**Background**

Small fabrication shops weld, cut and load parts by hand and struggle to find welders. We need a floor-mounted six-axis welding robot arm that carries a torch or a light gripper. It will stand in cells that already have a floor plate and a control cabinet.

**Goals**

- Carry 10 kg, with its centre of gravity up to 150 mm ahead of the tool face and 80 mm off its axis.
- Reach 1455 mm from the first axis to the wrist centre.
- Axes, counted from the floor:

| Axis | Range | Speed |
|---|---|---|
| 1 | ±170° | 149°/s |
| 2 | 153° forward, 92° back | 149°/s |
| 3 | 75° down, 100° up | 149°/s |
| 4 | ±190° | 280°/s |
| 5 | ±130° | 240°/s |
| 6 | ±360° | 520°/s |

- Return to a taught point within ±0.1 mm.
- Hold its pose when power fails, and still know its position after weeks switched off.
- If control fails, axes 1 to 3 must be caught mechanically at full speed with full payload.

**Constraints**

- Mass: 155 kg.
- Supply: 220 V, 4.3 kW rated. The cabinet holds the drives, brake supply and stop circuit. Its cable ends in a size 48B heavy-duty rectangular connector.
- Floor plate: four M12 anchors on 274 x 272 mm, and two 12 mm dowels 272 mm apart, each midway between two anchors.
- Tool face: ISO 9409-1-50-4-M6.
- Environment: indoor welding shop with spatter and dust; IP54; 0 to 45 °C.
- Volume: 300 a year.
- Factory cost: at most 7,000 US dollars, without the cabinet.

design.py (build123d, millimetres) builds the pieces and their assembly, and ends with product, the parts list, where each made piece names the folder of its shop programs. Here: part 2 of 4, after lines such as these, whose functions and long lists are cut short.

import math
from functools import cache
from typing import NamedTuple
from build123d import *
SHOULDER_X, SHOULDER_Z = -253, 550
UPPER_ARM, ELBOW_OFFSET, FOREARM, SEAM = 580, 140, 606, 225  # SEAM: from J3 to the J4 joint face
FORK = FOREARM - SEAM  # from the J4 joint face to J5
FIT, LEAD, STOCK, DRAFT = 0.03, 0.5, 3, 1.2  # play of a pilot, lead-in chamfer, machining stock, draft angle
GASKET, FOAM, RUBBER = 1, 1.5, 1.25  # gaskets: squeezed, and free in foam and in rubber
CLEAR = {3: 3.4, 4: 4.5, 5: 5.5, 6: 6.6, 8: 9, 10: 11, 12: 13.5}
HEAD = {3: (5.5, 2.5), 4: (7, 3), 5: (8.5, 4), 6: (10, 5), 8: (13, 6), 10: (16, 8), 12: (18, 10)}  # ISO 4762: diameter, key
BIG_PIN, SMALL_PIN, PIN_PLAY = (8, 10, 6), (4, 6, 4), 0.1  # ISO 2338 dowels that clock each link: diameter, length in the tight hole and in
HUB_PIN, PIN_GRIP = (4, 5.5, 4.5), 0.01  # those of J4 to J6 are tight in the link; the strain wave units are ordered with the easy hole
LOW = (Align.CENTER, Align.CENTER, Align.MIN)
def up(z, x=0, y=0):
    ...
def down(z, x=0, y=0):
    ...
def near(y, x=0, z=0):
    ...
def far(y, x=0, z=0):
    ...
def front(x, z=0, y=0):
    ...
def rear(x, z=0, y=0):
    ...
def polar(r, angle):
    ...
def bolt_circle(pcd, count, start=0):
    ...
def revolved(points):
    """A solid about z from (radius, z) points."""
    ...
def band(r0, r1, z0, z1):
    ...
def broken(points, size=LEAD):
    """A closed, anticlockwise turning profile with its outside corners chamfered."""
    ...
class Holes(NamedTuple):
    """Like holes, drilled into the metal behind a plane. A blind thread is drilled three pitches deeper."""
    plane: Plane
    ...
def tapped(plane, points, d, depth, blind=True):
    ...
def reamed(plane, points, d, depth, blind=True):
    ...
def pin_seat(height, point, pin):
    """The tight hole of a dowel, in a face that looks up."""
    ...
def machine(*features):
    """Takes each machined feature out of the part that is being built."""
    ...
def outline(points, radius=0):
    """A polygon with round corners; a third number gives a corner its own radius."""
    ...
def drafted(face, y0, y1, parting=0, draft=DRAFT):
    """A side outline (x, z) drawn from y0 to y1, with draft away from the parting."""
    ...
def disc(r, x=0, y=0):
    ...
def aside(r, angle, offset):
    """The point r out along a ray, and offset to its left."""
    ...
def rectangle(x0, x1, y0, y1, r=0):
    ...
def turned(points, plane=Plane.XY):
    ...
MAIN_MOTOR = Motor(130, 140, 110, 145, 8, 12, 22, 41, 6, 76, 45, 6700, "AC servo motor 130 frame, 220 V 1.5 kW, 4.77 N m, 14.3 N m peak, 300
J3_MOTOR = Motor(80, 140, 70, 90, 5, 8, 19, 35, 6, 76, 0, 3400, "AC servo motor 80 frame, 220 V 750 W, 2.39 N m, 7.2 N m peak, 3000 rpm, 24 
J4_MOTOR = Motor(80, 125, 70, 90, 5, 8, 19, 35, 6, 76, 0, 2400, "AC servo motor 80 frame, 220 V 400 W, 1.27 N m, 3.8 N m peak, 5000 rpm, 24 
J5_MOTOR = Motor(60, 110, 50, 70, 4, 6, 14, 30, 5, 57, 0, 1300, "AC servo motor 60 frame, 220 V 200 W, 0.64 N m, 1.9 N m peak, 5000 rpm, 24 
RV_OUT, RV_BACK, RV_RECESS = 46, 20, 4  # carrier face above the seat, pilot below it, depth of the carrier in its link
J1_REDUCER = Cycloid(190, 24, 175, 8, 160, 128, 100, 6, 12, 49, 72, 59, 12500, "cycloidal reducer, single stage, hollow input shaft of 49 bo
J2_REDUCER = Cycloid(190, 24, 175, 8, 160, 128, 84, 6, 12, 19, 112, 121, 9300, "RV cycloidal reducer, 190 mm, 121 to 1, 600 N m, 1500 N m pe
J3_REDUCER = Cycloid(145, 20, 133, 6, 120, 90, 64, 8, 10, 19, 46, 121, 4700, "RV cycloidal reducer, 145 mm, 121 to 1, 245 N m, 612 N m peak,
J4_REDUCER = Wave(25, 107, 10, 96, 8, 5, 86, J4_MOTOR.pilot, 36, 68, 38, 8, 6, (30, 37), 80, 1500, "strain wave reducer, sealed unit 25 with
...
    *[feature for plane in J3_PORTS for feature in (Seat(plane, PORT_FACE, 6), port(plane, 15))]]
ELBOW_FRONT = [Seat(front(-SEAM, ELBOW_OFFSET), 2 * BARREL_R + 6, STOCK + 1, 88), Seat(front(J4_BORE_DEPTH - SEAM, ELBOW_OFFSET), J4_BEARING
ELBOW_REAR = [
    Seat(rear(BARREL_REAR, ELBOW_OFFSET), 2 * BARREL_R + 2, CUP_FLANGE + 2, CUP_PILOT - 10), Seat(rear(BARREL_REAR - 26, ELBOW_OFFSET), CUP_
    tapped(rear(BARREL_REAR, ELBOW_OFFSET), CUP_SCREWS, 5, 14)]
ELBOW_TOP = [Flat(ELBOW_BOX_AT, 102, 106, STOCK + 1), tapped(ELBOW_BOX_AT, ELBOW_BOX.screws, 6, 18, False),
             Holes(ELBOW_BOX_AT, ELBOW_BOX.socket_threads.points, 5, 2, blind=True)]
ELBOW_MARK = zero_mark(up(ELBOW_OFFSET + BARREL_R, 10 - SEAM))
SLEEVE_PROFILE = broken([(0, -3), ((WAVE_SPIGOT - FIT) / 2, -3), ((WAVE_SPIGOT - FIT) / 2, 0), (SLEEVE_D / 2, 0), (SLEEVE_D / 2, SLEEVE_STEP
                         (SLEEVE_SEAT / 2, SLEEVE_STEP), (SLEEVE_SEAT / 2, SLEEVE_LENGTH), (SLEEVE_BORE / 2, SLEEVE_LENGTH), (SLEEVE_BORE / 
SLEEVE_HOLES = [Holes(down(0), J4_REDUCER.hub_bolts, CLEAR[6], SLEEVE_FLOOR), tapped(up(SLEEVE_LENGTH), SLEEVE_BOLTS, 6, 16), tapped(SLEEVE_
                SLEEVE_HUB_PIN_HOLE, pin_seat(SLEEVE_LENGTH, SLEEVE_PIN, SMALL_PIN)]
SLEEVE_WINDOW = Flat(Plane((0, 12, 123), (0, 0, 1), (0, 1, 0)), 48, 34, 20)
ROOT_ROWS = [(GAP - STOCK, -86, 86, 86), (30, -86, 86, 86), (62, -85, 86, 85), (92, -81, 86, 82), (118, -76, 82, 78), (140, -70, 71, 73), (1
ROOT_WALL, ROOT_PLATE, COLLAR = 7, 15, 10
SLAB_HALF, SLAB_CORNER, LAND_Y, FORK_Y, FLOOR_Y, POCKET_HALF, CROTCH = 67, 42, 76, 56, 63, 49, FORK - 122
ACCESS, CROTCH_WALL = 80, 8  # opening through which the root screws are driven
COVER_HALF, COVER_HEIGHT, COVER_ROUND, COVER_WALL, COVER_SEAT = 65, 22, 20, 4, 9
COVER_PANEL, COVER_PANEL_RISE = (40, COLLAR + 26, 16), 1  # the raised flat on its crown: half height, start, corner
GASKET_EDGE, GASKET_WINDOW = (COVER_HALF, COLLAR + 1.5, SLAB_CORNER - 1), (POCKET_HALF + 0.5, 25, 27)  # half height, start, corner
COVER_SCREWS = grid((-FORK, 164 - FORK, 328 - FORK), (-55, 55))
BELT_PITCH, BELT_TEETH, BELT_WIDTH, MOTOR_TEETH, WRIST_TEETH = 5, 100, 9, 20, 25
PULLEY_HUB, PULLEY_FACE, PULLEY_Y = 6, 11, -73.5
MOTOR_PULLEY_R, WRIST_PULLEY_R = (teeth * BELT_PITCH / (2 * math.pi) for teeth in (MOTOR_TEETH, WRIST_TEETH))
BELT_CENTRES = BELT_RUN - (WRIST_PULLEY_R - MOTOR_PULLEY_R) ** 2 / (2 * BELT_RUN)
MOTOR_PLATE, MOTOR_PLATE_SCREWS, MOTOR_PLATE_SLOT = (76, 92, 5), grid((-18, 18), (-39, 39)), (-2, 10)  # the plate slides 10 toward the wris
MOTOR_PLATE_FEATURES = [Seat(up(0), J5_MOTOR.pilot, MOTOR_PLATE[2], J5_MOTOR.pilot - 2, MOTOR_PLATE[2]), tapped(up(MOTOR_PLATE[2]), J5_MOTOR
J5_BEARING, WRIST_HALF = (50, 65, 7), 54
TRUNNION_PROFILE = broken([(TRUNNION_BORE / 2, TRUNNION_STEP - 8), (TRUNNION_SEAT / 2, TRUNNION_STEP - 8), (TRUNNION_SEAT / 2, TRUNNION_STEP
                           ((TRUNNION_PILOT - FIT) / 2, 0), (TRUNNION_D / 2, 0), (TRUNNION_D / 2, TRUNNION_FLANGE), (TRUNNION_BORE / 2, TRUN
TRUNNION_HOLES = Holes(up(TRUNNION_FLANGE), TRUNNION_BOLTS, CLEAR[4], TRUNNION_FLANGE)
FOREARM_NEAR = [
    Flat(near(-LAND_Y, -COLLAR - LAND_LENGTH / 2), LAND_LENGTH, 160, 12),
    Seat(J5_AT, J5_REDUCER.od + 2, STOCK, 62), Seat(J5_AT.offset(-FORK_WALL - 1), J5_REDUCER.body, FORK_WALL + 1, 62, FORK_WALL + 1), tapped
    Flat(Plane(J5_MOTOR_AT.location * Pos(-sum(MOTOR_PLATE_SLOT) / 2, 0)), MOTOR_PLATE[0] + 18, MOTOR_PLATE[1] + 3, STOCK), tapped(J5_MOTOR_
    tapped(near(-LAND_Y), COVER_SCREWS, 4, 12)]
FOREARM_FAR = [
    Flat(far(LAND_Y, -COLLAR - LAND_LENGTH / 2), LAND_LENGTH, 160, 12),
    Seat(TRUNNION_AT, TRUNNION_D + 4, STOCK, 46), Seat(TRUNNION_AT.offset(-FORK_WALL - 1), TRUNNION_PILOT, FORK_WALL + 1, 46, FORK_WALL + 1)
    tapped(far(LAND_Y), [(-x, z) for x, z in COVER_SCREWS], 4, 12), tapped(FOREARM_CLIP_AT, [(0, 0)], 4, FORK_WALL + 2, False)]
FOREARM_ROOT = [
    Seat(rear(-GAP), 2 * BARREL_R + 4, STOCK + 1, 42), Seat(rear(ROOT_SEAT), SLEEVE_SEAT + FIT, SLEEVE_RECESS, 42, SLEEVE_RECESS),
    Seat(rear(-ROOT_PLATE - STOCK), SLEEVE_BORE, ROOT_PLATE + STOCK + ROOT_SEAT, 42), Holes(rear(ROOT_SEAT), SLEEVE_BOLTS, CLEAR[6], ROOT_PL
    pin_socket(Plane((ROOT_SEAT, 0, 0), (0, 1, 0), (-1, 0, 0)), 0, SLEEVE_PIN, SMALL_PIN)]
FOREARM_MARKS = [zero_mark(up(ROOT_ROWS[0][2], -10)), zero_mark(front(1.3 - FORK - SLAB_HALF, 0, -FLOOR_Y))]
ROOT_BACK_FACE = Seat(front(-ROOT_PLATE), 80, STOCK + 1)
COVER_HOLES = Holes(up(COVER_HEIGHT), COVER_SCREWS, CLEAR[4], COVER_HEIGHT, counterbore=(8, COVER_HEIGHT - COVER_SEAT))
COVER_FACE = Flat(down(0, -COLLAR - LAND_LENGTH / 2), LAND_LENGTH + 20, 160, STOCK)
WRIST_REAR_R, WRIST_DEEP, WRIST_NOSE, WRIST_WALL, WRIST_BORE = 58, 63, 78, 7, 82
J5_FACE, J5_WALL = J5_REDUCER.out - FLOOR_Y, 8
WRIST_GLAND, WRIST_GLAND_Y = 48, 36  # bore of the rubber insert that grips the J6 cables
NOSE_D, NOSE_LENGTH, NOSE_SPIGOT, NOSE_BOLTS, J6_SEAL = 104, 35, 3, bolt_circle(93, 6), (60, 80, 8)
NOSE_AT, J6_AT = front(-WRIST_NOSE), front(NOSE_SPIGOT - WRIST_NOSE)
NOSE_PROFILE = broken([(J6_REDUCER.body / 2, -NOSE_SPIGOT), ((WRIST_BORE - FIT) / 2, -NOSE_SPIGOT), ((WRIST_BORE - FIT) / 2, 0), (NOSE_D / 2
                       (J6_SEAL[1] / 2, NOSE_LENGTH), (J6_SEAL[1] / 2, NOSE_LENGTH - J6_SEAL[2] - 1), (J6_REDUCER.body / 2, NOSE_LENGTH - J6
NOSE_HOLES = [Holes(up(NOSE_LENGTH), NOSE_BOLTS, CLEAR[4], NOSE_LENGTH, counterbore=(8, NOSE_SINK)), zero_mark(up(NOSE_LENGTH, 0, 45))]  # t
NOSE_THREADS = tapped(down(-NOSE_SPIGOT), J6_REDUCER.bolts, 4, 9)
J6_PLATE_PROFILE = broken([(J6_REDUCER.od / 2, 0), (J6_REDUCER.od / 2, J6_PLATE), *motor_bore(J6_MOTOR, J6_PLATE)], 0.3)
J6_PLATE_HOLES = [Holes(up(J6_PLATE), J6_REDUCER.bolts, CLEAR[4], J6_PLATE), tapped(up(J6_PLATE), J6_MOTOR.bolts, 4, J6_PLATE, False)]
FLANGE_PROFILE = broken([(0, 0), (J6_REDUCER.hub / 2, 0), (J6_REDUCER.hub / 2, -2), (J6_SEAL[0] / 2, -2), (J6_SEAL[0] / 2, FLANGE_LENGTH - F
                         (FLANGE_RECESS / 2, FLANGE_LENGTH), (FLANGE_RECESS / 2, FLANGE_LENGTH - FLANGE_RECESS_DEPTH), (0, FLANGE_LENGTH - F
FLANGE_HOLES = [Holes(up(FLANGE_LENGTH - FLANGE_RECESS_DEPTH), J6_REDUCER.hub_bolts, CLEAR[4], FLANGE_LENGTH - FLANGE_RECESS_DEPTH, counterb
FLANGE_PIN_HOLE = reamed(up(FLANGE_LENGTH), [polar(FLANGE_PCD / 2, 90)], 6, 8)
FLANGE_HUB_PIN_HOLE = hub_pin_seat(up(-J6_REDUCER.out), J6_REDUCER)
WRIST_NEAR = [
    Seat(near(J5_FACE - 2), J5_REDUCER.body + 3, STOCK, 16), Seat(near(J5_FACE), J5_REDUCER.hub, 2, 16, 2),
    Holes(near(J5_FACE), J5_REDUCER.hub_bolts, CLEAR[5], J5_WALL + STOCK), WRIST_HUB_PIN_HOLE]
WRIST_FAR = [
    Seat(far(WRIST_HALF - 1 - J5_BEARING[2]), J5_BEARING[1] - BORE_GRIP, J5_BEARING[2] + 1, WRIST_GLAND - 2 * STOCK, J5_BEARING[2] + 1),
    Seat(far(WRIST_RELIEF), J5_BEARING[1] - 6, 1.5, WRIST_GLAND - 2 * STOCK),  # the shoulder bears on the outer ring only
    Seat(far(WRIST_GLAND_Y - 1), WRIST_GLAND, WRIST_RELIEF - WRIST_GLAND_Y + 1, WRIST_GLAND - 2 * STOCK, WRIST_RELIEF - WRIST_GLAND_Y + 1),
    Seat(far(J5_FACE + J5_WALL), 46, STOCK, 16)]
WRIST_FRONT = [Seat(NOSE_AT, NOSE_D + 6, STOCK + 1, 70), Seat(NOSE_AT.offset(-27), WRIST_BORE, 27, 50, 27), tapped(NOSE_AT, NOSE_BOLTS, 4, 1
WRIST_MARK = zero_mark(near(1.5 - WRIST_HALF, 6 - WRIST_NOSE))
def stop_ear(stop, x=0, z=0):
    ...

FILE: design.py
def turret_plan(inset):
    """Seen from above: round about J1, drawn out to the shoulder and, on the far side, round the J1 motor."""
    r, nose = BODY_R - inset, SHOULDER_X - 60
    with BuildSketch() as plan:
        with BuildLine():
            wall = CenterArc((0, 0), r, -112, 112)
            Polyline(wall @ 0, (-116 + inset / 4, RV_Y + inset), (nose, RV_Y + inset), (nose, SHOULDER_FAR - 2 - inset), (-168 + inset, SHOULDER_FAR - 2 - inset))
            FilletPolyline((-168 + inset, SHOULDER_FAR - 2 - inset), (-86 + inset, BODY_FAR - inset), (92 - inset, BODY_FAR - inset), (r, 0), radius=36 - inset)
        make_face()
    face = plan.face()
    return face if face.normal_at().Z > 0 else -face


@cache
def turret_body():
    chin = (SHOULDER_X - 52, SHOULDER_Z - 92)  # in the stop ear
    side = outline([chin, (-152, BODY_Z, 60), (130, BODY_Z), (130, slope(130) - TOP_SINK), (CREST_X, slope(CREST_X) - TOP_SINK), (chin[0], slope(CREST_X) - TOP_SINK)])
    with BuildPart() as body:
        extrude(turret_plan(0).moved(Pos(0, 0, NECK_Z)), SHOULDER_Z)
        add(drafted(side, -BODY_FAR - 5, BODY_FAR + 5), mode=Mode.INTERSECT)
        extrude(outline([(118, BODY_Z - 5), (BODY_FAR + 9, BODY_Z - 5), (BODY_FAR + 9, DECK_Z - 16)]).moved(rear(0).location), 200, both=True, mode=Mode.SUBTRACT)
        add(turned([(0, NECK_Z - STOCK), (NECK_R, NECK_Z - STOCK), (NECK_R, BODY_Z - 2), (BODY_R - 1, BODY_Z + 8), (0, BODY_Z + 8)]))
        add(drafted(disc(SHOULDER_R, SHOULDER_X, SHOULDER_Z), RV_Y - STOCK, SHOULDER_FAR))
        add(drafted(stop_ear(J2_STOP, SHOULDER_X, SHOULDER_Z), RV_Y - STOCK + 0.5, SHOULDER_FAR - 3))
        add(drafted(outline([(94, 440), (124, 432, 8), (135, 440, 8), (135, slope(135) + STOCK), (94, slope(94) + STOCK)]), 0, SHELF_WIDTH))  # shelf of the conduit box
        add(drafted(outline([(100, 356), (LUG_X, 374, 6), (LUG_X, NIPPLE_Z + STOCK, 4), (100, NIPPLE_Z + STOCK)]), NIPPLE_Y - 16, 30))  # rear lug
        add(drafted(outline([(-178, 540), (-100, 540), (-108, 594, 20), (-178, 594)]), -7, 5))  # ear under the J2 cables
        add(drafted(rectangle(-STOP_LUG_WIDTH / 2, STOP_LUG_WIDTH / 2, NECK_Z + 1, STOP_LUG_TOP, 2), -STOP_LUG_R, 3 - NECK_R, 3 - NECK_R))  # J1 stop lug, behind the index block
        fillet(body.edges(Select.NEW), STOP_LUG_ROOT)
    return body.part


@cache
def turret_rooms():
    """The well with the gear case below it, and the two pockets of the shoulder; each runs out into its core print."""
    floor, case, lid = DECK_Z + STOCK - 1, GEAR_Z - 4, CASE_LID
    side = outline([(-234, 429, 5), (-148, 381, 20), (-124, 381, 8), (-114, floor, 8), (120, floor), (120, slope(120) - 14), (-104, SHOULDER_Z - 12), (-234, SHOULDER_Z - 12)])
    with BuildSketch() as mouth:
        add(disc(78, 0, -18))
        add(rectangle(-72, 72, -10, BODY_FAR - TURRET_WALL - 2, 14))
    with BuildSketch() as dome:
        Circle(J1_REDUCER.pilot / 2 - 8)
        Circle(TUBE_D / 2 + 10, mode=Mode.SUBTRACT)
        add(rectangle(-80, 80, 22, 80), mode=Mode.SUBTRACT)
    with BuildPart() as well:
        extrude(turret_plan(TURRET_WALL).moved(Pos(0, 0, NECK_Z)), SHOULDER_Z)
        extrude(side.moved(near(0).location), BODY_FAR, both=True, mode=Mode.INTERSECT)
        add(turned([(0, -100), (SHOULDER_R - 1, -100), (SHOULDER_R - 1, 100), (0, 100)], near(0, SHOULDER_X, SHOULDER_Z)), mode=Mode.SUBTRACT)
        extrude(rectangle(92, 130, 4, SHELF_WIDTH, 8).moved(Pos(0, 0, floor - 5)), 80, mode=Mode.SUBTRACT)  # boss under the shelf
        extrude(mouth.face().moved(Pos(0, 0, floor + 6)), 150)
        add(turned([(0, NECK_Z - 40), (NECK_BORE / 2 - STOCK, NECK_Z - 40), (NECK_BORE / 2 - STOCK, J1_SEAT - STOCK), (J1_REDUCER.pilot / 2 - STOCK, J1_SEAT - STOCK), (J1_REDUCER.pilot / 2 - STOCK, lid - 4),
                    (J1_REDUCER.pilot / 2 - 7, lid), (TUBE_BORE_SEAT.core / 2, lid), (TUBE_BORE_SEAT.core / 2, floor + 2), (0, floor + 2)]))
        extrude(dome.face().moved(Pos(0, 0, lid - 1)), AIR_DOME - lid + 1)
        add(turned([(0, -8), (13, -8), (11, STOCK - 1), (0, STOCK - 1)], J1_PORTS[0]), mode=Mode.SUBTRACT)  # boss of the breather
        extrude(rectangle(-92, 82, 36, 124, 26).moved(Pos(0, 0, case + 2)), lid - case - 2)  # grease room round the pinion
        add(turned([(0, case - 3), (14, case - 3), (17, case), (PINION_R + 5, case), (PINION_R + 5, lid + 8), (MAIN_MOTOR.pilot / 2 - STOCK, lid + 8), (MAIN_MOTOR.pilot / 2 - STOCK, floor + 2), (0, floor + 2)], up(0, 0, J1_MOTOR_Y)))
    inner, wall = J2_REDUCER.pilot / 2 - STOCK, RV_Y - J2_MOTOR_Y
    shoulder = turned([(0, 40), (inner - 1, 40), (inner, 0), (inner, wall + 18), (MAIN_MOTOR.pilot / 2 - STOCK, wall + 18), (MAIN_MOTOR.pilot / 2 - STOCK, wall - STOCK), (MOTOR_POCKET / 2, wall - STOCK),
                       (MOTOR_POCKET / 2, RV_Y), (MOTOR_POCKET / 2 - 1, RV_Y - 40), (0, RV_Y - 40)], J2_AT)
    return [well.part, shoulder]


def make_turret():
    with BuildPart() as turret:
        add(turret_body())
        add(turret_rooms(), mode=Mode.SUBTRACT)
        machine(*TURRET_BELOW, TUBE_BORE_SEAT, JACKING_HOLES, FILLING_WAY, *TIE_HOLES, *WELL_DRAINS, *TURRET_ABOVE, *TURRET_NEAR, *TURRET_FAR, *TURRET_SLOPE, *TURRET_TOP)
    return turret.part


def arm_outline(inset):
    with BuildSketch() as side:
        Circle(ARM_SHOULDER_R - inset)
        add(disc(ARM_ELBOW_R - inset, 0, UPPER_ARM))
        add(outline([(inset - ARM_WAIST[0], 0), (ARM_WAIST[0] - inset, 0), (ARM_WAIST[1] - inset, UPPER_ARM), (inset - ARM_WAIST[1], UPPER_ARM)]))
        fillet([v for v in side.vertices() if 30 < v.Y < UPPER_ARM - 20], ARM_BLEND + inset)
    return side.face()


def stop_lugs():
    """Outlines of the lugs on the arm, and how far in they reach. The draft brings their faces back to the buffers; they run out to the parting"""
    j2, j3 = (stop.buffer[1] / 2 - (RV_Y - stop.level - ARM_PARTING) * math.tan(math.radians(DRAFT)) for stop in (J2_STOP, J3_STOP))
    shoulder = outline([aside(93, J2_BACK_TOUCH, j2), (*aside(126, J2_BACK_TOUCH, j2), 3), (*polar(129, 31), 3), polar(121, 34), (*aside(126, J2_FORWARD_TOUCH, -j2 - 19), 6), (*aside(130, J2_FORWARD_TOUCH, -j2), 3),
                        aside(93, J2_FORWARD_TOUCH, -j2), polar(97, 34)])
    elbow = [outline([aside(73, angle, side * j3), (*aside(101, angle, side * j3), 3), (*aside(96, angle, side * (j3 + 17)), 6), polar(85, angle + side * 36), polar(74.5, angle + side * 36), polar(74.5, angle + side * 23)][::side])
             for angle, side in ((J3_UP_TOUCH, -1), (J3_DOWN_TOUCH, 1))]
    return [(shoulder, RV_Y - 5), *[(lug.moved(Pos(0, UPPER_ARM)), RV_Y - 11) for lug in elbow]]


@cache
def arm_body():
    with BuildPart() as body:
        add(drafted(arm_outline(0), ARM_OUTER, ARM_INNER, ARM_PARTING))
        fillet(body.faces().sort_by(Axis.Y)[0].edges(), ARM_EDGE)
        fillet(body.faces().sort_by(Axis.Y)[-1].edges(), 1)
        for lug, tip in stop_lugs():
            add(drafted(lug, ARM_PARTING - 3, tip, ARM_PARTING))
        add(drafted(rectangle(-ARM_SHOULDER_R - 9, ARM_NOTCH[1] - ARM_SHOULDER_R, -ARM_NOTCH[0] / 2, ARM_NOTCH[0] / 2, 2), ARM_OUTER - 1, ARM_INNER + 1, ARM_PARTING, -DRAFT), mode=Mode.SUBTRACT)
        for plane, side in zip(CLAMPS, (-1, 1)):  # pads of the conduit clamps
            pad = rectangle(-CLAMP_SCREW - 8, CLAMP_SCREW + 8, *sorted((-side * 12, side * (SPARE_HOLES + 8))), 8)
            extrude(pad.moved(plane.offset(CLAMP_Y - ARM_OUTER).location), ARM_OUTER - CLAMP_Y + STOCK - 1, taper=5)
    return body.part


@cache
def arm_rooms():
    """One core fills the box section and runs round both hubs; its prints leave three openings in the inner wall."""
    with BuildSketch() as side:
        add(arm_outline(ARM_WALL + 1))
        Circle(J2_REDUCER.carrier / 2 + 4, mode=Mode.SUBTRACT)
        add(disc(J3_REDUCER.carrier / 2 + 5, 0, UPPER_ARM), mode=Mode.SUBTRACT)
        for z in ARM_RIBS:
            add([rectangle(x0, x1, z - 4, z + 4, 3) for x0, x1 in ((-80, -22), (22, 80))], mode=Mode.SUBTRACT)
    with BuildPart() as room:
        extrude(side.face().moved(near(ARM_INNER - ARM_WALL).location), ARM_INNER - ARM_OUTER - 2 * ARM_WALL)
        fillet(room.faces().sort_by(Axis.Y)[0].edges() + room.faces().sort_by(Axis.Y)[-1].edges(), 2.5)
        for z in ARM_WINDOWS:
            add(turned([(0, -12), (ARM_WINDOW_D / 2, -12), (ARM_WINDOW_D / 2, 0), (ARM_WINDOW_D / 2 - 2, 30), (0, 30)], far(ARM_INNER, 0, z)))
    return [room.part]


def arm_dimples():
    """Cast hollows in the hubs."""
    return [turned([(0, -28), (r - 4, -28), (r, 1), (0, 1)], far(ARM_INNER, 0, z)) for r, z in ((28, 0), (20, UPPER_ARM))]


def make_upper_arm():
    with BuildPart() as arm:
        add(arm_body())
        add(arm_rooms() + arm_dimples(), mode=Mode.SUBTRACT)
        machine(*ARM_INSIDE, *ARM_OUTSIDE, ARM_DRAINS, *ARM_PIN_HOLES, *ARM_EDGE_HOLES)
    return arm.part


@cache
def elbow_body():
    box_x, box_z, half = ELBOW_BOX_AT.origin.X, ELBOW_BOX_AT.origin.Z, ELBOW_BOX.length / 2
    with BuildPart() as body:
        add(turned([(0, -SEAM - STOCK), (BARREL_R - 3, -SEAM - STOCK), (BARREL_R, -SEAM + 2), (BARREL_R, BARREL_REAR + STOCK), (0, BARREL_REAR + STOCK)], rear(0, ELBOW_OFFSET)))
        add(drafted(disc(BOSS_R), RV_Y - STOCK, WEB))
        add(drafted(outline([(-200, 66), (-56, -52), (BARREL_REAR - 1, 0), (BARREL_REAR - 1, 66)]), -WEB - 2, WEB - 0.5))  # gusset
        add(drafted(stop_ear(J3_STOP), RV_Y - STOCK + 0.5, WEB - 2))
        add(drafted(rectangle(-43, 43, -43, 43, 10), 0, J3_MOTOR_AT.origin.Y + STOCK))  # pad of the J3 motor
        add(drafted(rectangle(box_x - half - 1, box_x + half + 1, ELBOW_OFFSET + 50, box_z + STOCK), -ELBOW_BOX.depth / 2, ELBOW_BOX.depth / 2))  # plinth of the conduit box
    return body.part


@cache
def elbow_rooms():
    inside, ring, nose = BARREL_R - BARREL_WALL, CUP_PILOT / 2 - STOCK, J4_BEARING[1] / 2 - 4
    with BuildPart() as barrel:
        add(turned([(0, -SEAM - 45), (nose, -SEAM - 45), (nose, J4_BORE_DEPTH - 4 - SEAM), (nose + 8, J4_BORE_DEPTH + 1 - SEAM), (60, J4_BORE_DEPTH + 1 - SEAM), (64, 14 - SEAM), (inside - 6, 14 - SEAM), (inside, 22 - SEAM), (inside, BARREL_REAR - 34), (ring, BARREL_REAR - 22),
                    (ring, BARREL_REAR + 45), (0, BARREL_REAR + 45)], rear(0, ELBOW_OFFSET)))
        extrude(rectangle(-ELBOW_BOX.slot[0] / 2, ELBOW_BOX.slot[0] / 2, -ELBOW_BOX.slot[1] / 2, ELBOW_BOX.slot[1] / 2, 12).moved(ELBOW_BOX_AT.location), 30, both=True)
    inner, bore = J3_REDUCER.pilot / 2 - STOCK, J3_MOTOR.pilot / 2 - STOCK
    with BuildPart() as boss:
        add(turned([(0, 35), (inner - 1, 35), (inner, 0), (inner, -26), (BOSS_R - 14, -32), (BOSS_R - 12, -36), (BOSS_R - 12, RV_Y + 6), (BOSS_R - 16, RV_Y + 2), (bore, RV_Y + 2), (bore, RV_Y - 19), (bore - 1, RV_Y - 50), (0, RV_Y - 50)], J3_AT))
        add(turned(band(0, BARREL_R, -100, 100), rear(0, ELBOW_OFFSET)), mode=Mode.SUBTRACT)
    return [barrel.part, boss.part]


def make_elbow_housing():
    with BuildPart() as elbow:
        add(elbow_body())
        add(elbow_rooms(), mode=Mode.SUBTRACT)
        machine(*ELBOW_NEAR, *ELBOW_FAR, *ELBOW_FRONT, *ELBOW_REAR, *ELBOW_TOP, ELBOW_MARK)
    return elbow.part


def slab_outline(half, start, corner):
    """The long outline of the forearm's side: round about J5, with round corners at the root."""
    with BuildSketch() as side:
        with BuildLine():
            CenterArc((-FORK, 0), half, 90, 180)
            FilletPolyline((-FORK, -half), (-start, -half), (-start, half), (-FORK, half), radius=corner)
        make_face()
    face = side.face()
    return face if face.normal_at().Z > 0 else -face


def root_loft(rows, wall=0):
    return Solid.make_loft([Wire([Edge.make_ellipse(half - wall, (top - bottom) / 2 - wall)]).moved(rear(-along, (top + bottom) / 2).location) for along, bottom, top, half in rows])


@cache
def forearm_body():
    with BuildPart() as body:
        add(root_loft(ROOT_ROWS))
        for side in (1, -1):  # flats under the covers
            extrude(outline([(-COLLAR + 2, side * 95), (-COLLAR - 3, side * (LAND_Y + 2)), (-200, side * (LAND_Y + 2)), (-200, side * 95)]), 100, both=True, mode=Mode.SUBTRACT)
        add(drafted(slab_outline(SLAB_HALF, COLLAR, SLAB_CORNER), -LAND_Y - STOCK, LAND_Y + STOCK))
    return body.part

@cache
def forearm_rooms():
    """The box with its side pockets and windows, and the gap of the fork."""
    floor, motor = FLOOR_Y + 2, FORK - BELT_CENTRES
    with BuildPart() as room:
        add(root_loft(ROOT_ROWS, ROOT_WALL))
        extrude(rectangle(CROTCH_WALL - CROTCH, -ROOT_PLATE - 2, -FORK_Y, FORK_Y, 10), 100, both=True, mode=Mode.INTERSECT)
        extrude(rectangle(CROTCH_WALL - CROTCH, -60, -SLAB_HALF + 8, SLAB_HALF - 8, 10).moved(near(0).location), FORK_Y, both=True)
        add(turned([(0, -30), (22, -30), (22, 35), (0, 35)], rear(0)))
        add(turned([(0, -2), (ACCESS / 2, -2), (ACCESS / 2, CROTCH_WALL + 2), (0, CROTCH_WALL + 2)], rear(-CROTCH)))
        for window in (rectangle(-118, -30, -42, 42, 20), rectangle(-motor - 43, -motor + 52, -33, 33, 8)):
            extrude(window.moved(near(0).location), floor + 1, both=True)
        extrude(rectangle(-FORK - 100, -CROTCH, -FORK_Y, FORK_Y, 6), 100, both=True)
        add(turned([(0, -floor - 1), (25, -floor - 1), (25, 0), (33, 0), (33, floor + 1), (0, floor + 1)], near(0, -FORK)))
        pocket = slab_outline(POCKET_HALF, 26, 26)
        add(drafted(pocket, floor, floor + 35, floor))
        add(drafted(pocket, -floor - 35, -floor, -floor))
    return [room.part]


def make_forearm():
    with BuildPart() as forearm:
        add(forearm_body())
        add(forearm_rooms(), mode=Mode.SUBTRACT)
        machine(*FOREARM_NEAR, *FOREARM_FAR, *FOREARM_ROOT, ROOT_BACK_FACE, *FOREARM_MARKS)
    return forearm.part


COVER_PARTING = 1 - STOCK


@cache
def cover_body():
    with BuildPart() as body:
        extrude(slab_outline(*GASKET_EDGE).moved(Pos(0, 0, COVER_PARTING)), COVER_HEIGHT - COVER_PARTING, taper=4)
        fillet(body.faces().sort_by(Axis.Z)[-1].edges(), COVER_ROUND)
        extrude(slab_outline(*COVER_PANEL).moved(Pos(0, 0, COVER_HEIGHT)), COVER_PANEL_RISE, taper=45)
    return body.part


@cache
def cover_room():
    with BuildPart() as room:
        extrude(slab_outline(COVER_HALF - COVER_WALL - 0.5, COLLAR + 6, SLAB_CORNER - 5).moved(Pos(0, 0, COVER_PARTING)), COVER_HEIGHT - COVER_WALL - COVER_PARTING, taper=4)
        fillet(room.faces().sort_by(Axis.Z)[-1].edges(), COVER_ROUND - COVER_WALL)
        with BuildSketch(Plane.XY.offset(COVER_HEIGHT)):  # screw bosses, run out into the wall
            with Locations(*[(x, y + math.copysign(10, y)) for x, y in COVER_SCREWS]):
                SlotCenterToCenter(20, 17, rotation=90)
        extrude(amount=COVER_PARTING - COVER_HEIGHT - 1, taper=2, mode=Mode.SUBTRACT)
    return room.part


def make_forearm_cover():
    with BuildPart() as cover:
        add(cover_body())
        add(cover_room(), mode=Mode.SUBTRACT)
        machine(COVER_FACE, COVER_HOLES)
    return cover.part


def wrist_outline(inset, nose):
    with BuildSketch() as side:
        with BuildLine():
            back = CenterArc((0, 0), WRIST_REAR_R - inset, -85, 170)
            FilletPolyline(back @ 1, (-nose, WRIST_DEEP + 2 - inset), (-nose, inset - WRIST_DEEP - 2), back @ 0, radius=14 - inset)
        make_face()
    face = side.face()
    return face if face.normal_at().Z > 0 else -face


@cache
def wrist_casting_body():
    with BuildPart() as body:
        add(drafted(wrist_outline(0, WRIST_NOSE - 1), -WRIST_HALF, WRIST_HALF))
        fillet(body.faces().sort_by(Axis.Y)[0].edges() + body.faces().sort_by(Axis.Y)[-1].edges(), 9)
        add(turned([(0, -18), (NOSE_D / 2, -18), (NOSE_D / 2, STOCK), (0, STOCK)], NOSE_AT))
    return body.part


@cache
def wrist_rooms():
    inner, recess, gland = J5_FACE + J5_WALL + 2, J5_REDUCER.body / 2 + 3, WRIST_GLAND / 2 - STOCK
    with BuildPart() as room:
        extrude(wrist_outline(WRIST_WALL + 1, WRIST_NOSE - 20).moved(far(inner).location * Rot(0, 0, 180)), WRIST_HALF - 13 - inner)
        add(turned([(0, -30), (WRIST_BORE / 2 - STOCK, -25), (WRIST_BORE / 2 - STOCK, 35), (0, 35)], NOSE_AT))
        add(turned([(0, WRIST_GLAND_Y), (28, WRIST_GLAND_Y), (33, WRIST_HALF - 12), (0, WRIST_HALF - 12)], far(0)), mode=Mode.SUBTRACT)  # boss of the cable insert
        add(turned([(0, 0), (gland, 0), (gland, WRIST_HALF - 6), (30, WRIST_HALF - 6), (30, WRIST_HALF), (29, WRIST_HALF + 25), (0, WRIST_HALF + 25)], far(0)))
        add(turned([(0, 0), (10, 0), (10, 4 - J5_FACE), (recess, 4 - J5_FACE), (recess, WRIST_HALF), (recess - 1, WRIST_HALF + 25), (0, WRIST_HALF + 25)], near(0)))
    return [room.part]


def make_wrist_body():
    with BuildPart() as wrist:
        add(wrist_casting_body())
        add(wrist_rooms(), mode=Mode.SUBTRACT)
        machine(*WRIST_NEAR, *WRIST_FAR, *WRIST_FRONT, WRIST_MARK)
    return wrist.part


# ================================================================ plates and sheet
def with_holes(face, *holes):
    """A flat outline less (diameter, points) holes."""
    with BuildSketch() as sketch:
        add(face)
        for d, points in holes:
            with Locations(*points):
                Circle(d / 2, mode=Mode.SUBTRACT)
    return sketch.face()


def centred(length, width, r):
    return rectangle(-length / 2, length / 2, -width / 2, width / 2, r)


def foot_flat():
    return centred(FOOT_LENGTH, FOOT_WIDTH, 10)


def make_foot_plate():
    with BuildPart() as foot:
        extrude(foot_flat(), FOOT)
        machine(*FOOT_HOLES, FOOT_DOWELS)
    return foot.part


def side_flat():
    top = TOP_Z - PLATE
    return outline([(WALL_FRONT, FOOT), (WALL_REAR, FOOT), (WALL_REAR, MOUTH[0], 3), (THROAT_X, THROAT[0], 4), (THROAT_X, THROAT[1], 4), (WALL_REAR, MOUTH[1], 3), (WALL_REAR, top), (WALL_FRONT, top)])


def make_side_plate():
    with BuildPart() as side:
        extrude(side_flat(), WALL)
    return side.part


def front_flat():
    return with_holes(centred(2 * (WALL_Y - WALL), POST, 0), (HAND_HOLE, [(0, HAND_HOLE_Z - POST_Z)]))


def make_front_plate():
    with BuildPart() as plate:
        extrude(front_flat(), WALL)
    return plate.part


def top_flat():
    x, y, tip = TOP_LENGTH / 2, TOP_WIDTH / 2, HOLDER_Y + HOLDER_DEPTH + 7
    half = [(x, -y, 32), (x, y, 32), (TONGUE_HALF, y, 12), (TONGUE_HALF, tip, 8)]  # the tongue behind the neck carries the J1 stop
    return with_holes(outline(half + [(-a, b, r) for a, b, r in half[::-1]]), (TOP_CORE, [(0, 0)]))


def make_top_plate():
    with BuildPart() as top:
        extrude(top_flat(), PLATE)
        machine(*TOP_SEATS, TOP_HOLES, TOP_PIN_HOLE, TOP_PORT, TOP_DRAINS)
    return top.part


def index_flat():
    return centred(INDEX_LENGTH, INDEX_HEIGHT, 0)


def make_j1_index_block():
    with BuildPart() as block:
        extrude(index_flat(), WALL)
        machine(INDEX_MARK)
    return block.part


def turret_cover_flat():
    """It follows the near wall of the turret, from the shoulder to the conduit box, and narrows the mouth of the well."""
    with BuildSketch() as flat:
        with BuildLine():
            wall = ThreePointArc((-45, -104), (52, -101), (116, -20))
            mouth = ThreePointArc((80, -20), (0, -84), (-80, -20))
            Line(wall @ 1, mouth @ 0)
            FilletPolyline(mouth @ 1, (-120, -20), (-120, -47), (-148, -47), (-148, -74), (-122, -74), wall @ 0, radius=12)
        make_face()
    face = flat.face()
    return with_holes(face if face.normal_at().Z > 0 else -face, (CLEAR[6], TURRET_COVER_SCREWS))


def make_turret_cover():
    with BuildPart() as cover:
        extrude(turret_cover_flat(), TURRET_COVER)
    return cover.part


def make_connector_box():
    t = SHEET
    half = [(BOX_FRONT, BOX_HALF, 2 * t), (BOX_REAR, BOX_HALF, 0), (BOX_REAR, BOX_HALF - t, 0), (BOX_FRONT + t, BOX_HALF - t, t)]
    with BuildPart() as box:
        extrude(outline(half + [(x, -y, r) for x, y, r in half[::-1]]).moved(Pos(0, 0, FOOT)), POST)
    return box.part


def frame_flat():
    with BuildSketch() as flat:
        Rectangle(2 * BOX_HALF, POST)
        RectangleRounded(*FRAME_WINDOW, 2, mode=Mode.SUBTRACT)
    return flat.face()


def make_box_frame():
    with BuildPart() as frame:
        extrude(frame_flat(), FRAME)
        machine(FRAME_THREADS)
    return frame.part


def make_panel_gasket():
    with BuildPart() as gasket:
        extrude(with_holes(centred(PANEL_WIDTH, PANEL_HEIGHT, 4), (CLEAR[5], PANEL_SCREWS)), FOAM)
        extrude(centred(*FRAME_WINDOW, 2), FOAM, mode=Mode.SUBTRACT)
    return gasket.part


def panel_flat():
    with BuildSketch() as flat:
        add(with_holes(centred(PANEL_WIDTH, PANEL_HEIGHT, 4), (CLEAR[5], PANEL_SCREWS)))
        with Locations((0, PLUG_Z - PANEL_Z)):
            RectangleRounded(*PLUG_CUTOUT, 4, mode=Mode.SUBTRACT)
    return flat.face()


def make_connector_panel():
    with BuildPart() as panel:
        extrude(panel_flat(), PANEL_THICK)
        machine(PANEL_THREADS)
    return panel.part


def make_battery_board():
    with BuildPart() as board:
        extrude(with_holes(centred(BOARD_LENGTH, BOARD_WIDTH, 0), (BOARD_HOLE, BOARD_SCREWS)), BOARD_THICK)
    return board.part


def box_bracket(box):
    t, y, top = SHEET, box.depth / 2, box.leg
    half = [(y, 0, 2 * t), (y, top, 0), (y - t, top, 0), (y - t, t, t)]
    with BuildPart() as bracket:
        extrude(outline(half + [(-a, z, r) for a, z, r in half[::-1]]).moved(rear(0).location), box.width / 2, both=True)
        machine(Holes(near(-y), [(0, FITTING_Z)], FITTING_HOLE, t), Holes(far(y), [(0, GROMMET_Z)], GROMMET_HOLE, t), Holes(up(t), box.screws, CLEAR[6], t), box.hood_threads)
        if box.slot:
            extrude(centred(*box.slot, 12), t, mode=Mode.SUBTRACT)
            machine(box.socket_threads)
    return bracket.part


def box_hood(box):
    t, x, y, top = HOOD_SHEET, box.length / 2, box.depth / 2, box.height
    half = [(x, 1, 0), (x, top, 2 * t), (x - t, top - t, t), (x - t, 1, 0)]
    with BuildPart() as hood:
        extrude(outline(half[:2] + [(-a, z, r) for a, z, r in half[1::-1] + half[:1:-1]] + half[2:]).moved(near(y - t).location), box.depth - t)
        tab = outline([(y - 2 * t, top, 0), (y - 2 * t, top - t, 0), (y, top - t, t), (y, top - HOOD_TAB, 0), (y + t, top - HOOD_TAB, 0), (y + t, top, 2 * t)])
        extrude(tab.moved(rear(0).location), x - 4 * t, both=True)
        machine(Holes(far(y + t), box.hood_threads.points, CLEAR[3], t))
    return hood.part


def make_turret_box_bracket():
    return box_bracket(TURRET_BOX)


def make_turret_box_hood():
    return box_hood(TURRET_BOX)


def make_elbow_box_bracket():
    return box_bracket(ELBOW_BOX)


def make_elbow_box_hood():
    return box_hood(ELBOW_BOX)


def motor_plate_flat(bore=J5_MOTOR.pilot - 2):
    with BuildSketch() as flat:
        add(with_holes(centred(*MOTOR_PLATE[:2], 8), (bore, [(0, 0)])))
        with Locations(*[(x + sum(MOTOR_PLATE_SLOT) / 2, y) for x, y in MOTOR_PLATE_SCREWS]):  # the plate slides to tension the belt
            SlotCenterToCenter(MOTOR_PLATE_SLOT[1] - MOTOR_PLATE_SLOT[0], CLEAR[4], mode=Mode.SUBTRACT)
    return flat.face()


def make_j5_motor_plate():
    with BuildPart() as plate:
        extrude(motor_plate_flat(), MOTOR_PLATE[2])
        machine(*MOTOR_PLATE_FEATURES)
    return plate.part


def gasket_flat():
    with BuildSketch() as flat:
        add(with_holes(slab_outline(*GASKET_EDGE), (CLEAR[4], COVER_SCREWS)))
        add(slab_outline(*GASKET_WINDOW), mode=Mode.SUBTRACT)
    return flat.face()


def make_cover_gasket():
    with BuildPart() as gasket:
        extrude(gasket_flat(), FOAM)
    return gasket.part


# ================================================================ milled and turned pieces
def holder_outline():
    return rectangle(-HOLDER_LENGTH / 2, HOLDER_LENGTH / 2, 0, HOLDER_DEPTH, 1)


def make_j1_stop_holder():
    with BuildPart() as holder:
        extrude(holder_outline(), HOLDER_HEIGHT)
        machine(HOLDER_BORE, HOLDER_THREAD)
    return holder.part


def make_j1_stop_pin():
    with BuildPart() as pin:
        add(revolved(STOP_PIN_PROFILE))
    return pin.part


def stop_outline(stop):
    """Each flank is square to the buffer that meets it."""
    (inner, outer), back, (cos, sin) = stop.span, stop.buffer[1] / 2, polar(1, stop.splay)
    half = [(inner, (inner * sin - back) / cos, 1), ((stop.half * cos + back) / sin, stop.half, 1), (outer, stop.half, 1)]
    return outline([(x, -y, r) for x, y, r in half] + half[::-1])


def key_outline(stop):
    return centred(*stop.key[1:], KEY_CORNER + 0.5).moved(Pos(stop.key[0], 0))


def stop_block(stop, *holes):
    with BuildPart() as block:
        extrude(stop_outline(stop), stop.height)
        extrude(key_outline(stop), -KEY_DEPTH)
        machine(stop.holes, stop.mark, *holes)
    return block.part


def make_j2_stop_block():
    return stop_block(J2_STOP, J2_STOP.stud(BLOCK_BUFFER))


def make_j3_stop_block():
    return stop_block(J3_STOP)


def make_cable_tube():
    with BuildPart() as tube:
        add(revolved(TUBE_PROFILE))
    return tube.part


def tooth_gaps(teeth, width):
    """The spaces between involute teeth of 20 degrees, with a tooth on +x."""
    pitch = MODULE * teeth / 2
    base, root, tip = pitch * math.cos(math.radians(20)), pitch - 1.25 * MODULE, pitch + MODULE + 0.3

    def half_gap(r):
        roll = math.acos(min(base / r, 1))
        return math.degrees((math.pi * MODULE / 2 + BACKLASH) / (2 * pitch) + math.tan(roll) - roll - math.tan(math.radians(20)) + math.radians(20))

    start = max(base, root)
    flank = [(r, half_gap(r)) for r in (start + (tip - start) * (k / 4) ** 1.5 for k in range(5))]
    with BuildSketch() as gap:
        with BuildLine():
            for side in (1, -1):
                Spline(*[polar(r, side * a) for r, a in flank])
                if base > root:
                    Line(polar(root, side * flank[0][1]), polar(base, side * flank[0][1]))
            Line(polar(root, flank[0][1]), polar(root, -flank[0][1]))
            Line(polar(*flank[-1]), polar(tip, -flank[-1][1]))
        make_face()
    space = Solid.extrude(gap.face(), (0, 0, width))
    return [space.moved(Rot(0, 0, (k + 0.5) * 360 / teeth)) for k in range(teeth)]


def keyway(shaft, key, z0, z1, rise=KEY_RISE):
    return Solid.make_box(shaft / 2 + rise, key, z1 - z0, Plane((0, -key / 2, z0)))


def make_centre_gear():
    with BuildPart() as gear:
        add(revolved(GEAR_PROFILE))
        add(tooth_gaps(GEAR_TEETH, GEAR_WIDTH), mode=Mode.SUBTRACT)
        machine(GEAR_HOLES)
    return gear.part


def make_j1_pinion():
    with BuildPart() as pinion:
        add(revolved(PINION_PROFILE))
        add(tooth_gaps(PINION_TEETH, PINION_WIDTH), mode=Mode.SUBTRACT)
        add(keyway(MAIN_MOTOR.shaft, MAIN_MOTOR.key, 0, PINION_LENGTH), mode=Mode.SUBTRACT)
        machine(PINION_SET_SCREW)
    return pinion.part


def make_j4_motor_cup():
    with BuildPart() as cup:
        add(revolved(CUP_PROFILE))
        machine(*CUP_HOLES)
    return cup.part


@cache
def make_j4_sleeve():
    with BuildPart() as sleeve:
        add(revolved(SLEEVE_PROFILE))
        machine(*SLEEVE_HOLES, SLEEVE_WINDOW)
    return sleeve.part


def make_j5_trunnion():
    with BuildPart() as trunnion:
        add(revolved(TRUNNION_PROFILE))
        machine(TRUNNION_HOLES)
    return trunnion.part


def make_j6_housing():
    with BuildPart() as housing:
        add(revolved(NOSE_PROFILE))
        machine(*NOSE_HOLES, NOSE_THREADS)
    return housing.part


def make_j6_motor_plate():
    with BuildPart() as plate:
        add(revolved(J6_PLATE_PROFILE))
        machine(*J6_PLATE_HOLES)
    return plate.part


def make_tool_flange():
    with BuildPart() as flange:
        add(revolved(FLANGE_PROFILE))
        machine(*FLANGE_HOLES, FLANGE_PIN_HOLE, FLANGE_HUB_PIN_HOLE)
    return flange.part


# ================================================================ bought parts
def make_ring(r0, r1, z0, z1, edge=0.3):
    with BuildPart() as ring:
        add(revolved(broken(band(r0, r1, z0, z1), edge)))
    return ring.part


def key_on(shaft, key, z0, z1):
    return Solid.make_box(0.4 * key + 2, key - FIT, z1 - z0, Plane((shaft / 2 - 2, (FIT - key) / 2, z0)))


def stator_radius(motor):
    return min(motor.pcd / 2 - HEAD[motor.screw][0] / 2 - 2, 0.45 * motor.frame)


def make_motor_housing(motor):
    f, length, bore, seat = motor.frame, motor.length, stator_radius(motor), motor.shaft + 2
    notch, cap_bore = HEAD[motor.screw][0] / 2 + 0.7, min(0.43 * motor.cap, stator_radius(motor))
    with BuildSketch() as flange:
        Rectangle(f, f)
        Circle(motor.pcd / 2 + 1.25 * motor.screw, mode=Mode.INTERSECT)
    with BuildSketch() as section:
        add(flange.sketch)
        with PolarLocations(motor.pcd / 2 + f / 2, 4, 45):
            SlotCenterToCenter(f, 2 * notch, mode=Mode.SUBTRACT)
    with BuildSketch() as cap:
        Rectangle(motor.cap, motor.cap, rotation=motor.cap_turn)
        chamfer(cap.vertices(), 0.09 * motor.cap)
        if not motor.cap_turn:
            add(section.sketch, mode=Mode.INTERSECT)
    with BuildSketch() as seam:
        Rectangle(f + 2, f + 2)
        Rectangle(f - 1, f - 1, mode=Mode.SUBTRACT)
    with BuildPart() as housing:
        extrude(cap.face().moved(Pos(0, 0, -length)), 0.5 * length)
        if motor.cap_turn:
            chamfer(housing.faces().sort_by(Axis.Z)[0].edges(), 0.02 * motor.cap)
        extrude(section.face(), -(0.61 if motor.cap_turn else 0.9) * length)
        extrude(flange.face(), -motor.flange)
        extrude([seam.face().moved(Pos(0, 0, -at * length)) for at in (0.2, 0.58)], -0.8, mode=Mode.SUBTRACT)  # seams of the end shields
        if motor.cap_turn:  # foot of the encoder cap
            extrude(centred(motor.cap + 8, motor.cap + 8, 12).moved(Pos(0, 0, -0.61 * length) * Rot(0, 0, motor.cap_turn)), -5)
        if motor is J4_MOTOR:  # cover of the brake's leads
            with Locations((0, -f / 2, -0.5 * length)):
                Box(22, 12, 20)
        cap_screw = revolved([(0, -1), (0.04 * motor.cap, -1), (0.04 * motor.cap, 1.5), (0.03 * motor.cap, 1.5), (0.03 * motor.cap, 0.3), (0, 0.3)])
        add([cap_screw.moved(Pos(x, y, -length)) for x, y in bolt_circle((1.04 if motor.cap_turn else 0.84) * motor.cap, 4, 45 + motor.cap_turn)], mode=Mode.SUBTRACT)  # sunk heads of the cap's screws
        add(revolved(broken(band(0, (motor.pilot - FIT) / 2, -1, 5 if f > 100 else 3))))
        machine(Holes(up(0), motor.bolts, CLEAR[motor.screw], motor.flange))
        for socket in motor.sockets:
            with Locations(socket):
                Box(motor.plug, motor.plug, 5, align=(Align.CENTER, Align.CENTER, Align.MAX))
                Box(0.7 * motor.plug, 0.5 * motor.plug, 6, mode=Mode.SUBTRACT)
        room = [(motor.shaft / 2 + 0.3, 0.04), (motor.shaft / 2 + 0.3, -0.05), (seat, -0.05), (seat, -0.12), (bore, -0.12), (bore, -0.57), (seat, -0.57), (seat, -0.67), (cap_bore, -0.67), (cap_bore, -0.96), (0, -0.96), (0, 0.04)]
        add(revolved([(r, z * length) for r, z in room]), mode=Mode.SUBTRACT)
    return housing.part


def make_motor_stator(motor):
    bore, length = stator_radius(motor), motor.length
    with BuildPart() as stator:
        add(revolved(band(0.6 * bore + 0.5, bore, -0.51 * length, -0.18 * length)))
        add(revolved(broken(band(0.68 * bore, 0.92 * bore, -0.555 * length, -0.135 * length), 1)))  # end turns
    return stator.part


def make_motor_rotor(motor):
    r, length, magnets = (motor.shaft - FIT) / 2, motor.length, 0.6 * stator_radius(motor)
    with BuildPart() as rotor:
        add(revolved(broken([(0, -0.89 * length), (0.3 * motor.cap, -0.89 * length), (0.3 * motor.cap, -0.87 * length), (r, -0.87 * length), (r, -0.51 * length), (magnets, -0.51 * length), (magnets, -0.18 * length),
                             (r, -0.18 * length), (r, motor.shaft_length), (0, motor.shaft_length)])))
        add(key_on(motor.shaft, motor.key, 11, motor.shaft_length - 2))
        machine(motor.end_thread)
    return rotor.part


def make_motor_bearing(motor):
    return make_ring(motor.shaft / 2 + 0.03, motor.shaft + 2, 0, 0.06 * motor.length)


def make_motor_brake(motor):
    return make_ring(motor.shaft / 2 + 0.5, min(0.43 * motor.cap, stator_radius(motor)), -0.84 * motor.length, -0.67 * motor.length)


def make_motor_encoder(motor):
    return make_ring(0, 0.36 * motor.cap, -0.96 * motor.length, -0.9 * motor.length)


def make_motor_plug(motor):
    with BuildPart() as plug:
        Box(motor.plug, motor.plug, 0.7 * motor.plug, align=LOW)
        chamfer(plug.edges().group_by(Axis.Z)[-1], 0.1 * motor.plug)
        Box(0.7 * motor.plug, 0.5 * motor.plug, 5.6)
    return plug.part


def make_rv_case(rv):
    pilot, race = (rv.pilot - FIT) / 2, rv.race
    with BuildPart() as case:
        add(revolved(broken([(race, -RV_BACK), (pilot, -RV_BACK), (pilot, -8), (pilot - 2.4, -8), (pilot - 2.4, -4), (pilot, -4), (pilot, 0), (rv.od / 2, 0), (rv.od / 2, rv.flange), (pilot, rv.flange),
                             (pilot, RV_OUT - 8), (race, RV_OUT - 8), (race, 16), (race - 4, 16), (race - 4, -8), (race, -8)])))
        machine(Holes(up(rv.flange), rv.bolts, CLEAR[rv.screw], rv.flange))
    return case.part

J1_INPUT_BEARING, J1_INPUT_BEARINGS = (60, 78, 10), (-15, 26)


def make_rv_carrier(rv):
    seat, waist, out, bore = rv.race - 9, rv.race - 19, (rv.carrier - FIT) / 2, rv.bore / 2
    (_, housing, width), (upper, lower) = J1_INPUT_BEARING, J1_INPUT_BEARINGS
    hollow = [(31, RV_OUT), (31, lower + width), (housing / 2, lower + width), (housing / 2, lower), (36, lower), (36, upper + width), (housing / 2, upper + width), (housing / 2, -RV_BACK)]
    solid = [(bore, RV_OUT), (bore, 4), (18, 4), (18, -RV_BACK)]
    with BuildPart() as carrier:
        add(revolved(broken([(seat, -RV_BACK), (seat, -7), (waist, -7), (waist, 15), (seat, 15), (seat, 26), (out, 26), (out, RV_OUT), *(hollow if rv is J1_REDUCER else solid)])))
        add(revolved(band(rv.face_ring / 2 - 1.4, rv.face_ring / 2 + 1.4, RV_OUT - 1.5, RV_OUT)), mode=Mode.SUBTRACT)
        machine(Holes(up(RV_OUT), rv.carrier_bolts, CLEAR[rv.carrier_screw], RV_OUT + RV_BACK) if rv is J2_REDUCER else rv.carrier_threads, pin_seat(RV_OUT, rv.pin, BIG_PIN))
        if rv is J1_REDUCER:  # grease ways, from the pin ring and from the bore
            machine(Holes(up(RV_OUT), [J1_DRAIN], 8, RV_OUT + 7), Holes(front(J1_DRAIN[0], RV_OUT - 6), [(0, 0)], 6, 22))
    return carrier.part


def make_rv_bearing(rv):
    return make_ring(rv.race - 9, rv.race - 0.06, 0, 10)


def make_rv_cycloid_disc(rv):
    return make_ring(rv.race - 19, rv.race - 4.3, 0, 10)


def o_ring(d, cord, z):
    """Drawn round, into the faces that squeeze it."""
    with BuildPart() as ring:
        with Locations((0, 0, z)):
            Torus(d / 2, cord / 2)
    return ring.part


def make_rv_o_ring(rv):
    return o_ring(rv.pilot - 2.4, 3, -6)


def make_rv_face_o_ring(rv):
    return o_ring(rv.face_ring, 2, RV_OUT - 0.75)


def make_motor_o_ring(motor):
    return o_ring(motor.pilot + 1.2 * motor.cord, motor.cord, 0.375 * motor.cord)


INPUT_FLOOR = 10  # under the head of the screw that draws an input gear onto its motor's shaft


def make_rv_input_gear(rv, motor, reach):
    """reach: from the reducer's seat back to the motor's flange."""
    r, end, stem = motor.shaft / 2, motor.shaft_length - reach, rv.bore / 2 - 0.4
    with BuildPart() as gear:
        add(revolved(broken([(r, 7 - reach), (r + 6, 7 - reach), (r + 6, end + 6), (stem, end + 6), (stem, RV_OUT - 6), (5.5, RV_OUT - 6), (5.5, end + INPUT_FLOOR),
                             (CLEAR[6] / 2, end + INPUT_FLOOR), (CLEAR[6] / 2, end), (r, end)])))
        add(keyway(motor.shaft, motor.key, -reach, end), mode=Mode.SUBTRACT)
    return gear.part


J1_INPUT_THREADS = tapped(down(J1_SEAT - GEAR_Z), GEAR_HOLES.points, 5, 10, False)


def make_j1_reducer_input():
    """The hollow shaft with its eccentrics; the centre gear sits on its end."""
    top, bore, pilot = J1_SEAT - GEAR_Z, J1_REDUCER.bore / 2, (GEAR_BORE - FIT) / 2
    (seat, housing, width), (upper, lower) = J1_INPUT_BEARING, J1_INPUT_BEARINGS
    with BuildPart() as shaft:
        add(revolved(broken([(bore, top - 6), (pilot, top - 6), (pilot, top), (housing / 2 - 0.5, top), (housing / 2 - 0.5, upper - 1), (seat / 2, upper - 1), (seat / 2, upper + width + 0.1), (34, upper + width + 0.1),
                             (34, lower - 0.1), (seat / 2, lower - 0.1), (seat / 2, lower + width), (bore, lower + width)])))
        machine(J1_INPUT_THREADS)
    return shaft.part


def make_j1_input_bearing():
    return make_ring(J1_INPUT_BEARING[0] / 2 + FIT, J1_INPUT_BEARING[1] / 2, 0, J1_INPUT_BEARING[2])


def make_lip_seal(shaft, od, width):
    """DIN 3760 type A; the air side lies on z = 0."""
    r, room = shaft / 2, (od - shaft) / 2
    with BuildPart() as seal:
        add(revolved([(r + a * room, b * width) for a, b in ((0.93, 0), (1, 0.1), (1, 0.9), (0.93, 1), (0.72, 1), (0.72, 0.28), (0.36, 0.28), (0.36, 0.9), (0.23, 0.95), (0, 0.72), (0.2, 0.28), (0.22, 0))]))
    return seal.part


def make_rv_seal(rv):
    """Its lip is drawn 0.8 into the carrier that it presses on."""
    return make_lip_seal(rv.carrier - 1.6, 2 * rv.race, 7)


def make_wave_housing(unit):
    body, hole, back = (unit.body - FIT) / 2, unit.input_bearing[1] / 2, -unit.flange
    with BuildPart() as housing:
        add(revolved(broken([(hole, back - 3), ((unit.pilot - FIT) / 2, back - 3), ((unit.pilot - FIT) / 2, back), (unit.od / 2, back), (unit.od / 2, 0), (body, 0), (body, unit.out - 3), (unit.hub / 2 + 3.5, unit.out - 3),
                             (unit.hub / 2 + 3.5, unit.out - 8), (unit.hub / 2 + 4.1, unit.out - 8), (unit.hub / 2 + 4.1, unit.out - 14), (unit.hub / 2 + 0.3, unit.out - 14), (unit.hub / 2 + 0.3, 2),
                             (unit.spline + 0.3, 2), (unit.spline + 0.3, back + 1), (hole, back + 1)])))
        machine(Holes(up(0), unit.bolts, CLEAR[unit.screw], unit.flange))
    return housing.part


def make_wave_output(unit):
    """The flexspline cup on its output hub."""
    hub, floor = (unit.hub - FIT) / 2, unit.out - 14
    centre = [(WAVE_SPIGOT / 2, unit.out), (WAVE_SPIGOT / 2, unit.out - 4), (0, unit.out - 4)] if unit is J4_REDUCER else [(0, unit.out)]
    with BuildPart() as output:
        add(revolved([(0, floor), (unit.spline - 0.9, floor), (unit.spline - 0.9, 2 - unit.flange), (unit.spline, 2 - unit.flange), (unit.spline, floor), (hub, floor), (hub, unit.out - LEAD), (hub - LEAD, unit.out), *centre]))
        machine(unit.hub_threads, reamed(up(unit.out), [unit.pin], HUB_PIN[0] + PIN_PLAY, HUB_PIN[2] + 1.5))
    return output.part


def make_wave_seal(unit):
    return make_lip_seal(unit.hub - 1, unit.hub + 7, 4)


def make_wave_input_bearing(unit):
    return make_ring(unit.input_bearing[0] / 2 + FIT, unit.input_bearing[1] / 2, -unit.flange - 3, 1 - unit.flange)


def make_wave_rollers(unit):
    return make_ring((unit.hub - FIT) / 2, unit.hub / 2 + 4, unit.out - 13.9, unit.out - 8.1, 1)


def make_wave_generator(unit, motor=None, plate=0):
    """It runs in the unit's own bearing: with a blind keyed hub, out of which the motor behind its plate can be drawn, or, without a motor, with a keyed shaft."""
    back, cam, hub = -unit.flange, unit.spline - 1.2, unit.input_bearing[0] / 2
    with BuildPart() as generator:
        add(revolved(broken([(0, back - 3), (hub, back - 3), (hub, back + 1.1), (hub + 1.5, back + 1.1), (hub + 1.5, back + 2), (cam, back + 2), (cam, back + 9), (0, back + 9)])))
        if motor:
            end = back - plate + motor.shaft_length
            add(revolved(broken(band(0, hub, back + 2, unit.out - 16))))
            add(revolved([(0, back - 4.1), (hub + 1.5, back - 4.1), (hub + 1.5, back - 3.1), (hub, back - 3.1), (hub, back), (0, back)]))  # retaining collar
            add(revolved([(0, back - 4.1), (motor.shaft / 2 + LEAD, back - 4.1), (motor.shaft / 2, back - 4.1 + LEAD), (motor.shaft / 2, end), (0, end)]), mode=Mode.SUBTRACT)
            add(keyway(motor.shaft, motor.key, back - 5, end, 0.4 * motor.key + 0.3), mode=Mode.SUBTRACT)
        else:
            add(revolved(broken(band(0, (J5_MOTOR.shaft - FIT) / 2, -J5_MOTOR.shaft_length, back + 4))))
            add(key_on(J5_MOTOR.shaft, J5_MOTOR.key, 2 - J5_MOTOR.shaft_length, back - 5))
    return generator.part


def make_bearing_ring(size, outer):
    r0, r1, width = size[0] / 2, size[1] / 2, size[2]
    ring, middle = 0.3 * (r1 - r0), (r0 + r1) / 2
    with BuildPart() as race:
        add(revolved(broken(band(r1 - ring, r1, 0, width) if outer else band(r0, r0 + ring, 0, width), 0.3)))
        with Locations((0, 0, width / 2)):
            Torus(middle, 0.3 * (r1 - r0) + 0.03, mode=Mode.SUBTRACT)
    return race.part


def make_bearing_balls(size):
    middle, ball = (size[0] + size[1]) / 4, 0.15 * (size[1] - size[0])
    with BuildPart() as balls:
        add(revolved(band(middle - 0.4 * ball, middle + 0.4 * ball, size[2] / 2 - 0.3 * ball, size[2] / 2 + 0.3 * ball)))
        with Locations((0, 0, size[2] / 2)):
            with PolarLocations(middle, 16):
                Sphere(ball, rotation=(90, 0, 0))
    return balls.part


BELT_LAND, BELT_BACK, BELT_TOOTH = 0.57, 1.17, [(0.58, 1.94), (1.07, 1.61), (1.44, 0.97), (1.6, 0)]  # HTD 5M
BELT_SLANT = math.asin((WRIST_PULLEY_R - MOTOR_PULLEY_R) / BELT_CENTRES)
BELT_SPAN, MOTOR_WRAP = BELT_CENTRES * math.cos(BELT_SLANT), MOTOR_PULLEY_R * (math.pi - 2 * BELT_SLANT)


def belt_point(s, h):
    """The point s along the loop, clockwise from the top of the wrist pulley, and h outside the pitch line."""
    r1, r2, a = WRIST_PULLEY_R + h, MOTOR_PULLEY_R + h, BELT_SLANT
    if s < BELT_SPAN:
        return r1 * math.sin(a) + s * math.cos(a), r1 * math.cos(a) - s * math.sin(a)
    if (s := s - BELT_SPAN) < MOTOR_WRAP:
        x, y = polar(r2, 90 - math.degrees(a + s / MOTOR_PULLEY_R))
        return BELT_CENTRES + x, y
    if (s := s - MOTOR_WRAP) < BELT_SPAN:
        return BELT_CENTRES + r2 * math.sin(a) - s * math.cos(a), -r2 * math.cos(a) - s * math.sin(a)
    return polar(r1, math.degrees(a - (s - BELT_SPAN) / WRIST_PULLEY_R) - 90)


def make_timing_belt():
    flank = [(u, -BELT_LAND - depth) for u, depth in BELT_TOOTH]
    teeth = [belt_point((k + 0.5) * BELT_PITCH + u, h) for k in range(BELT_TEETH) for u, h in [(-u, h) for u, h in flank[::-1]] + flank]
    top1, top2 = belt_point(0, BELT_BACK), belt_point(BELT_SPAN, BELT_BACK)
    with BuildPart() as belt:
        with BuildLine() as back:
            Line(top1, top2)
            ThreePointArc(top2, (BELT_CENTRES + MOTOR_PULLEY_R + BELT_BACK, 0), (top2[0], -top2[1]))
            Line((top2[0], -top2[1]), (top1[0], -top1[1]))
            ThreePointArc((top1[0], -top1[1]), (-WRIST_PULLEY_R - BELT_BACK, 0), top1)
        extrude(Face(back.wire(), [Wire.make_polygon(teeth)]), BELT_WIDTH / 2, dir=(0, 0, 1), both=True)
    return belt.part


PULLEY_HUB_R = 13
PULLEY_THREAD = tapped(far(PULLEY_HUB_R, z=PULLEY_FACE + 2 + PULLEY_HUB / 2), [(0, 0)], 4, PULLEY_HUB_R - J5_MOTOR.shaft / 2 + 1, False)


def make_pulley(teeth):
    r, length = teeth * BELT_PITCH / (2 * math.pi) - BELT_LAND, PULLEY_HUB + PULLEY_FACE + 2
    groove = outline([(r + 0.3, 1.75), (r - 2.16, 1.55, 1.4), (r - 2.16, -1.55, 1.4), (r + 0.3, -1.75)])
    with BuildPart() as pulley:
        add(revolved([(J5_MOTOR.shaft / 2, 0), (r + 2.5, 0), (r + 2.5, 1), (r, 1), (r, PULLEY_FACE + 1), (r + 2.5, PULLEY_FACE + 1), (r + 2.5, PULLEY_FACE + 2),
                      (PULLEY_HUB_R, PULLEY_FACE + 2), (PULLEY_HUB_R, length), (J5_MOTOR.shaft / 2, length)]))
        extrude([groove.moved(Pos(0, 0, 1) * Rot(0, 0, 360 * k / teeth)) for k in range(teeth)], PULLEY_FACE, mode=Mode.SUBTRACT)
        add(keyway(J5_MOTOR.shaft, J5_MOTOR.key, 0, length, 2.3), mode=Mode.SUBTRACT)
        machine(PULLEY_THREAD)
    return pulley.part
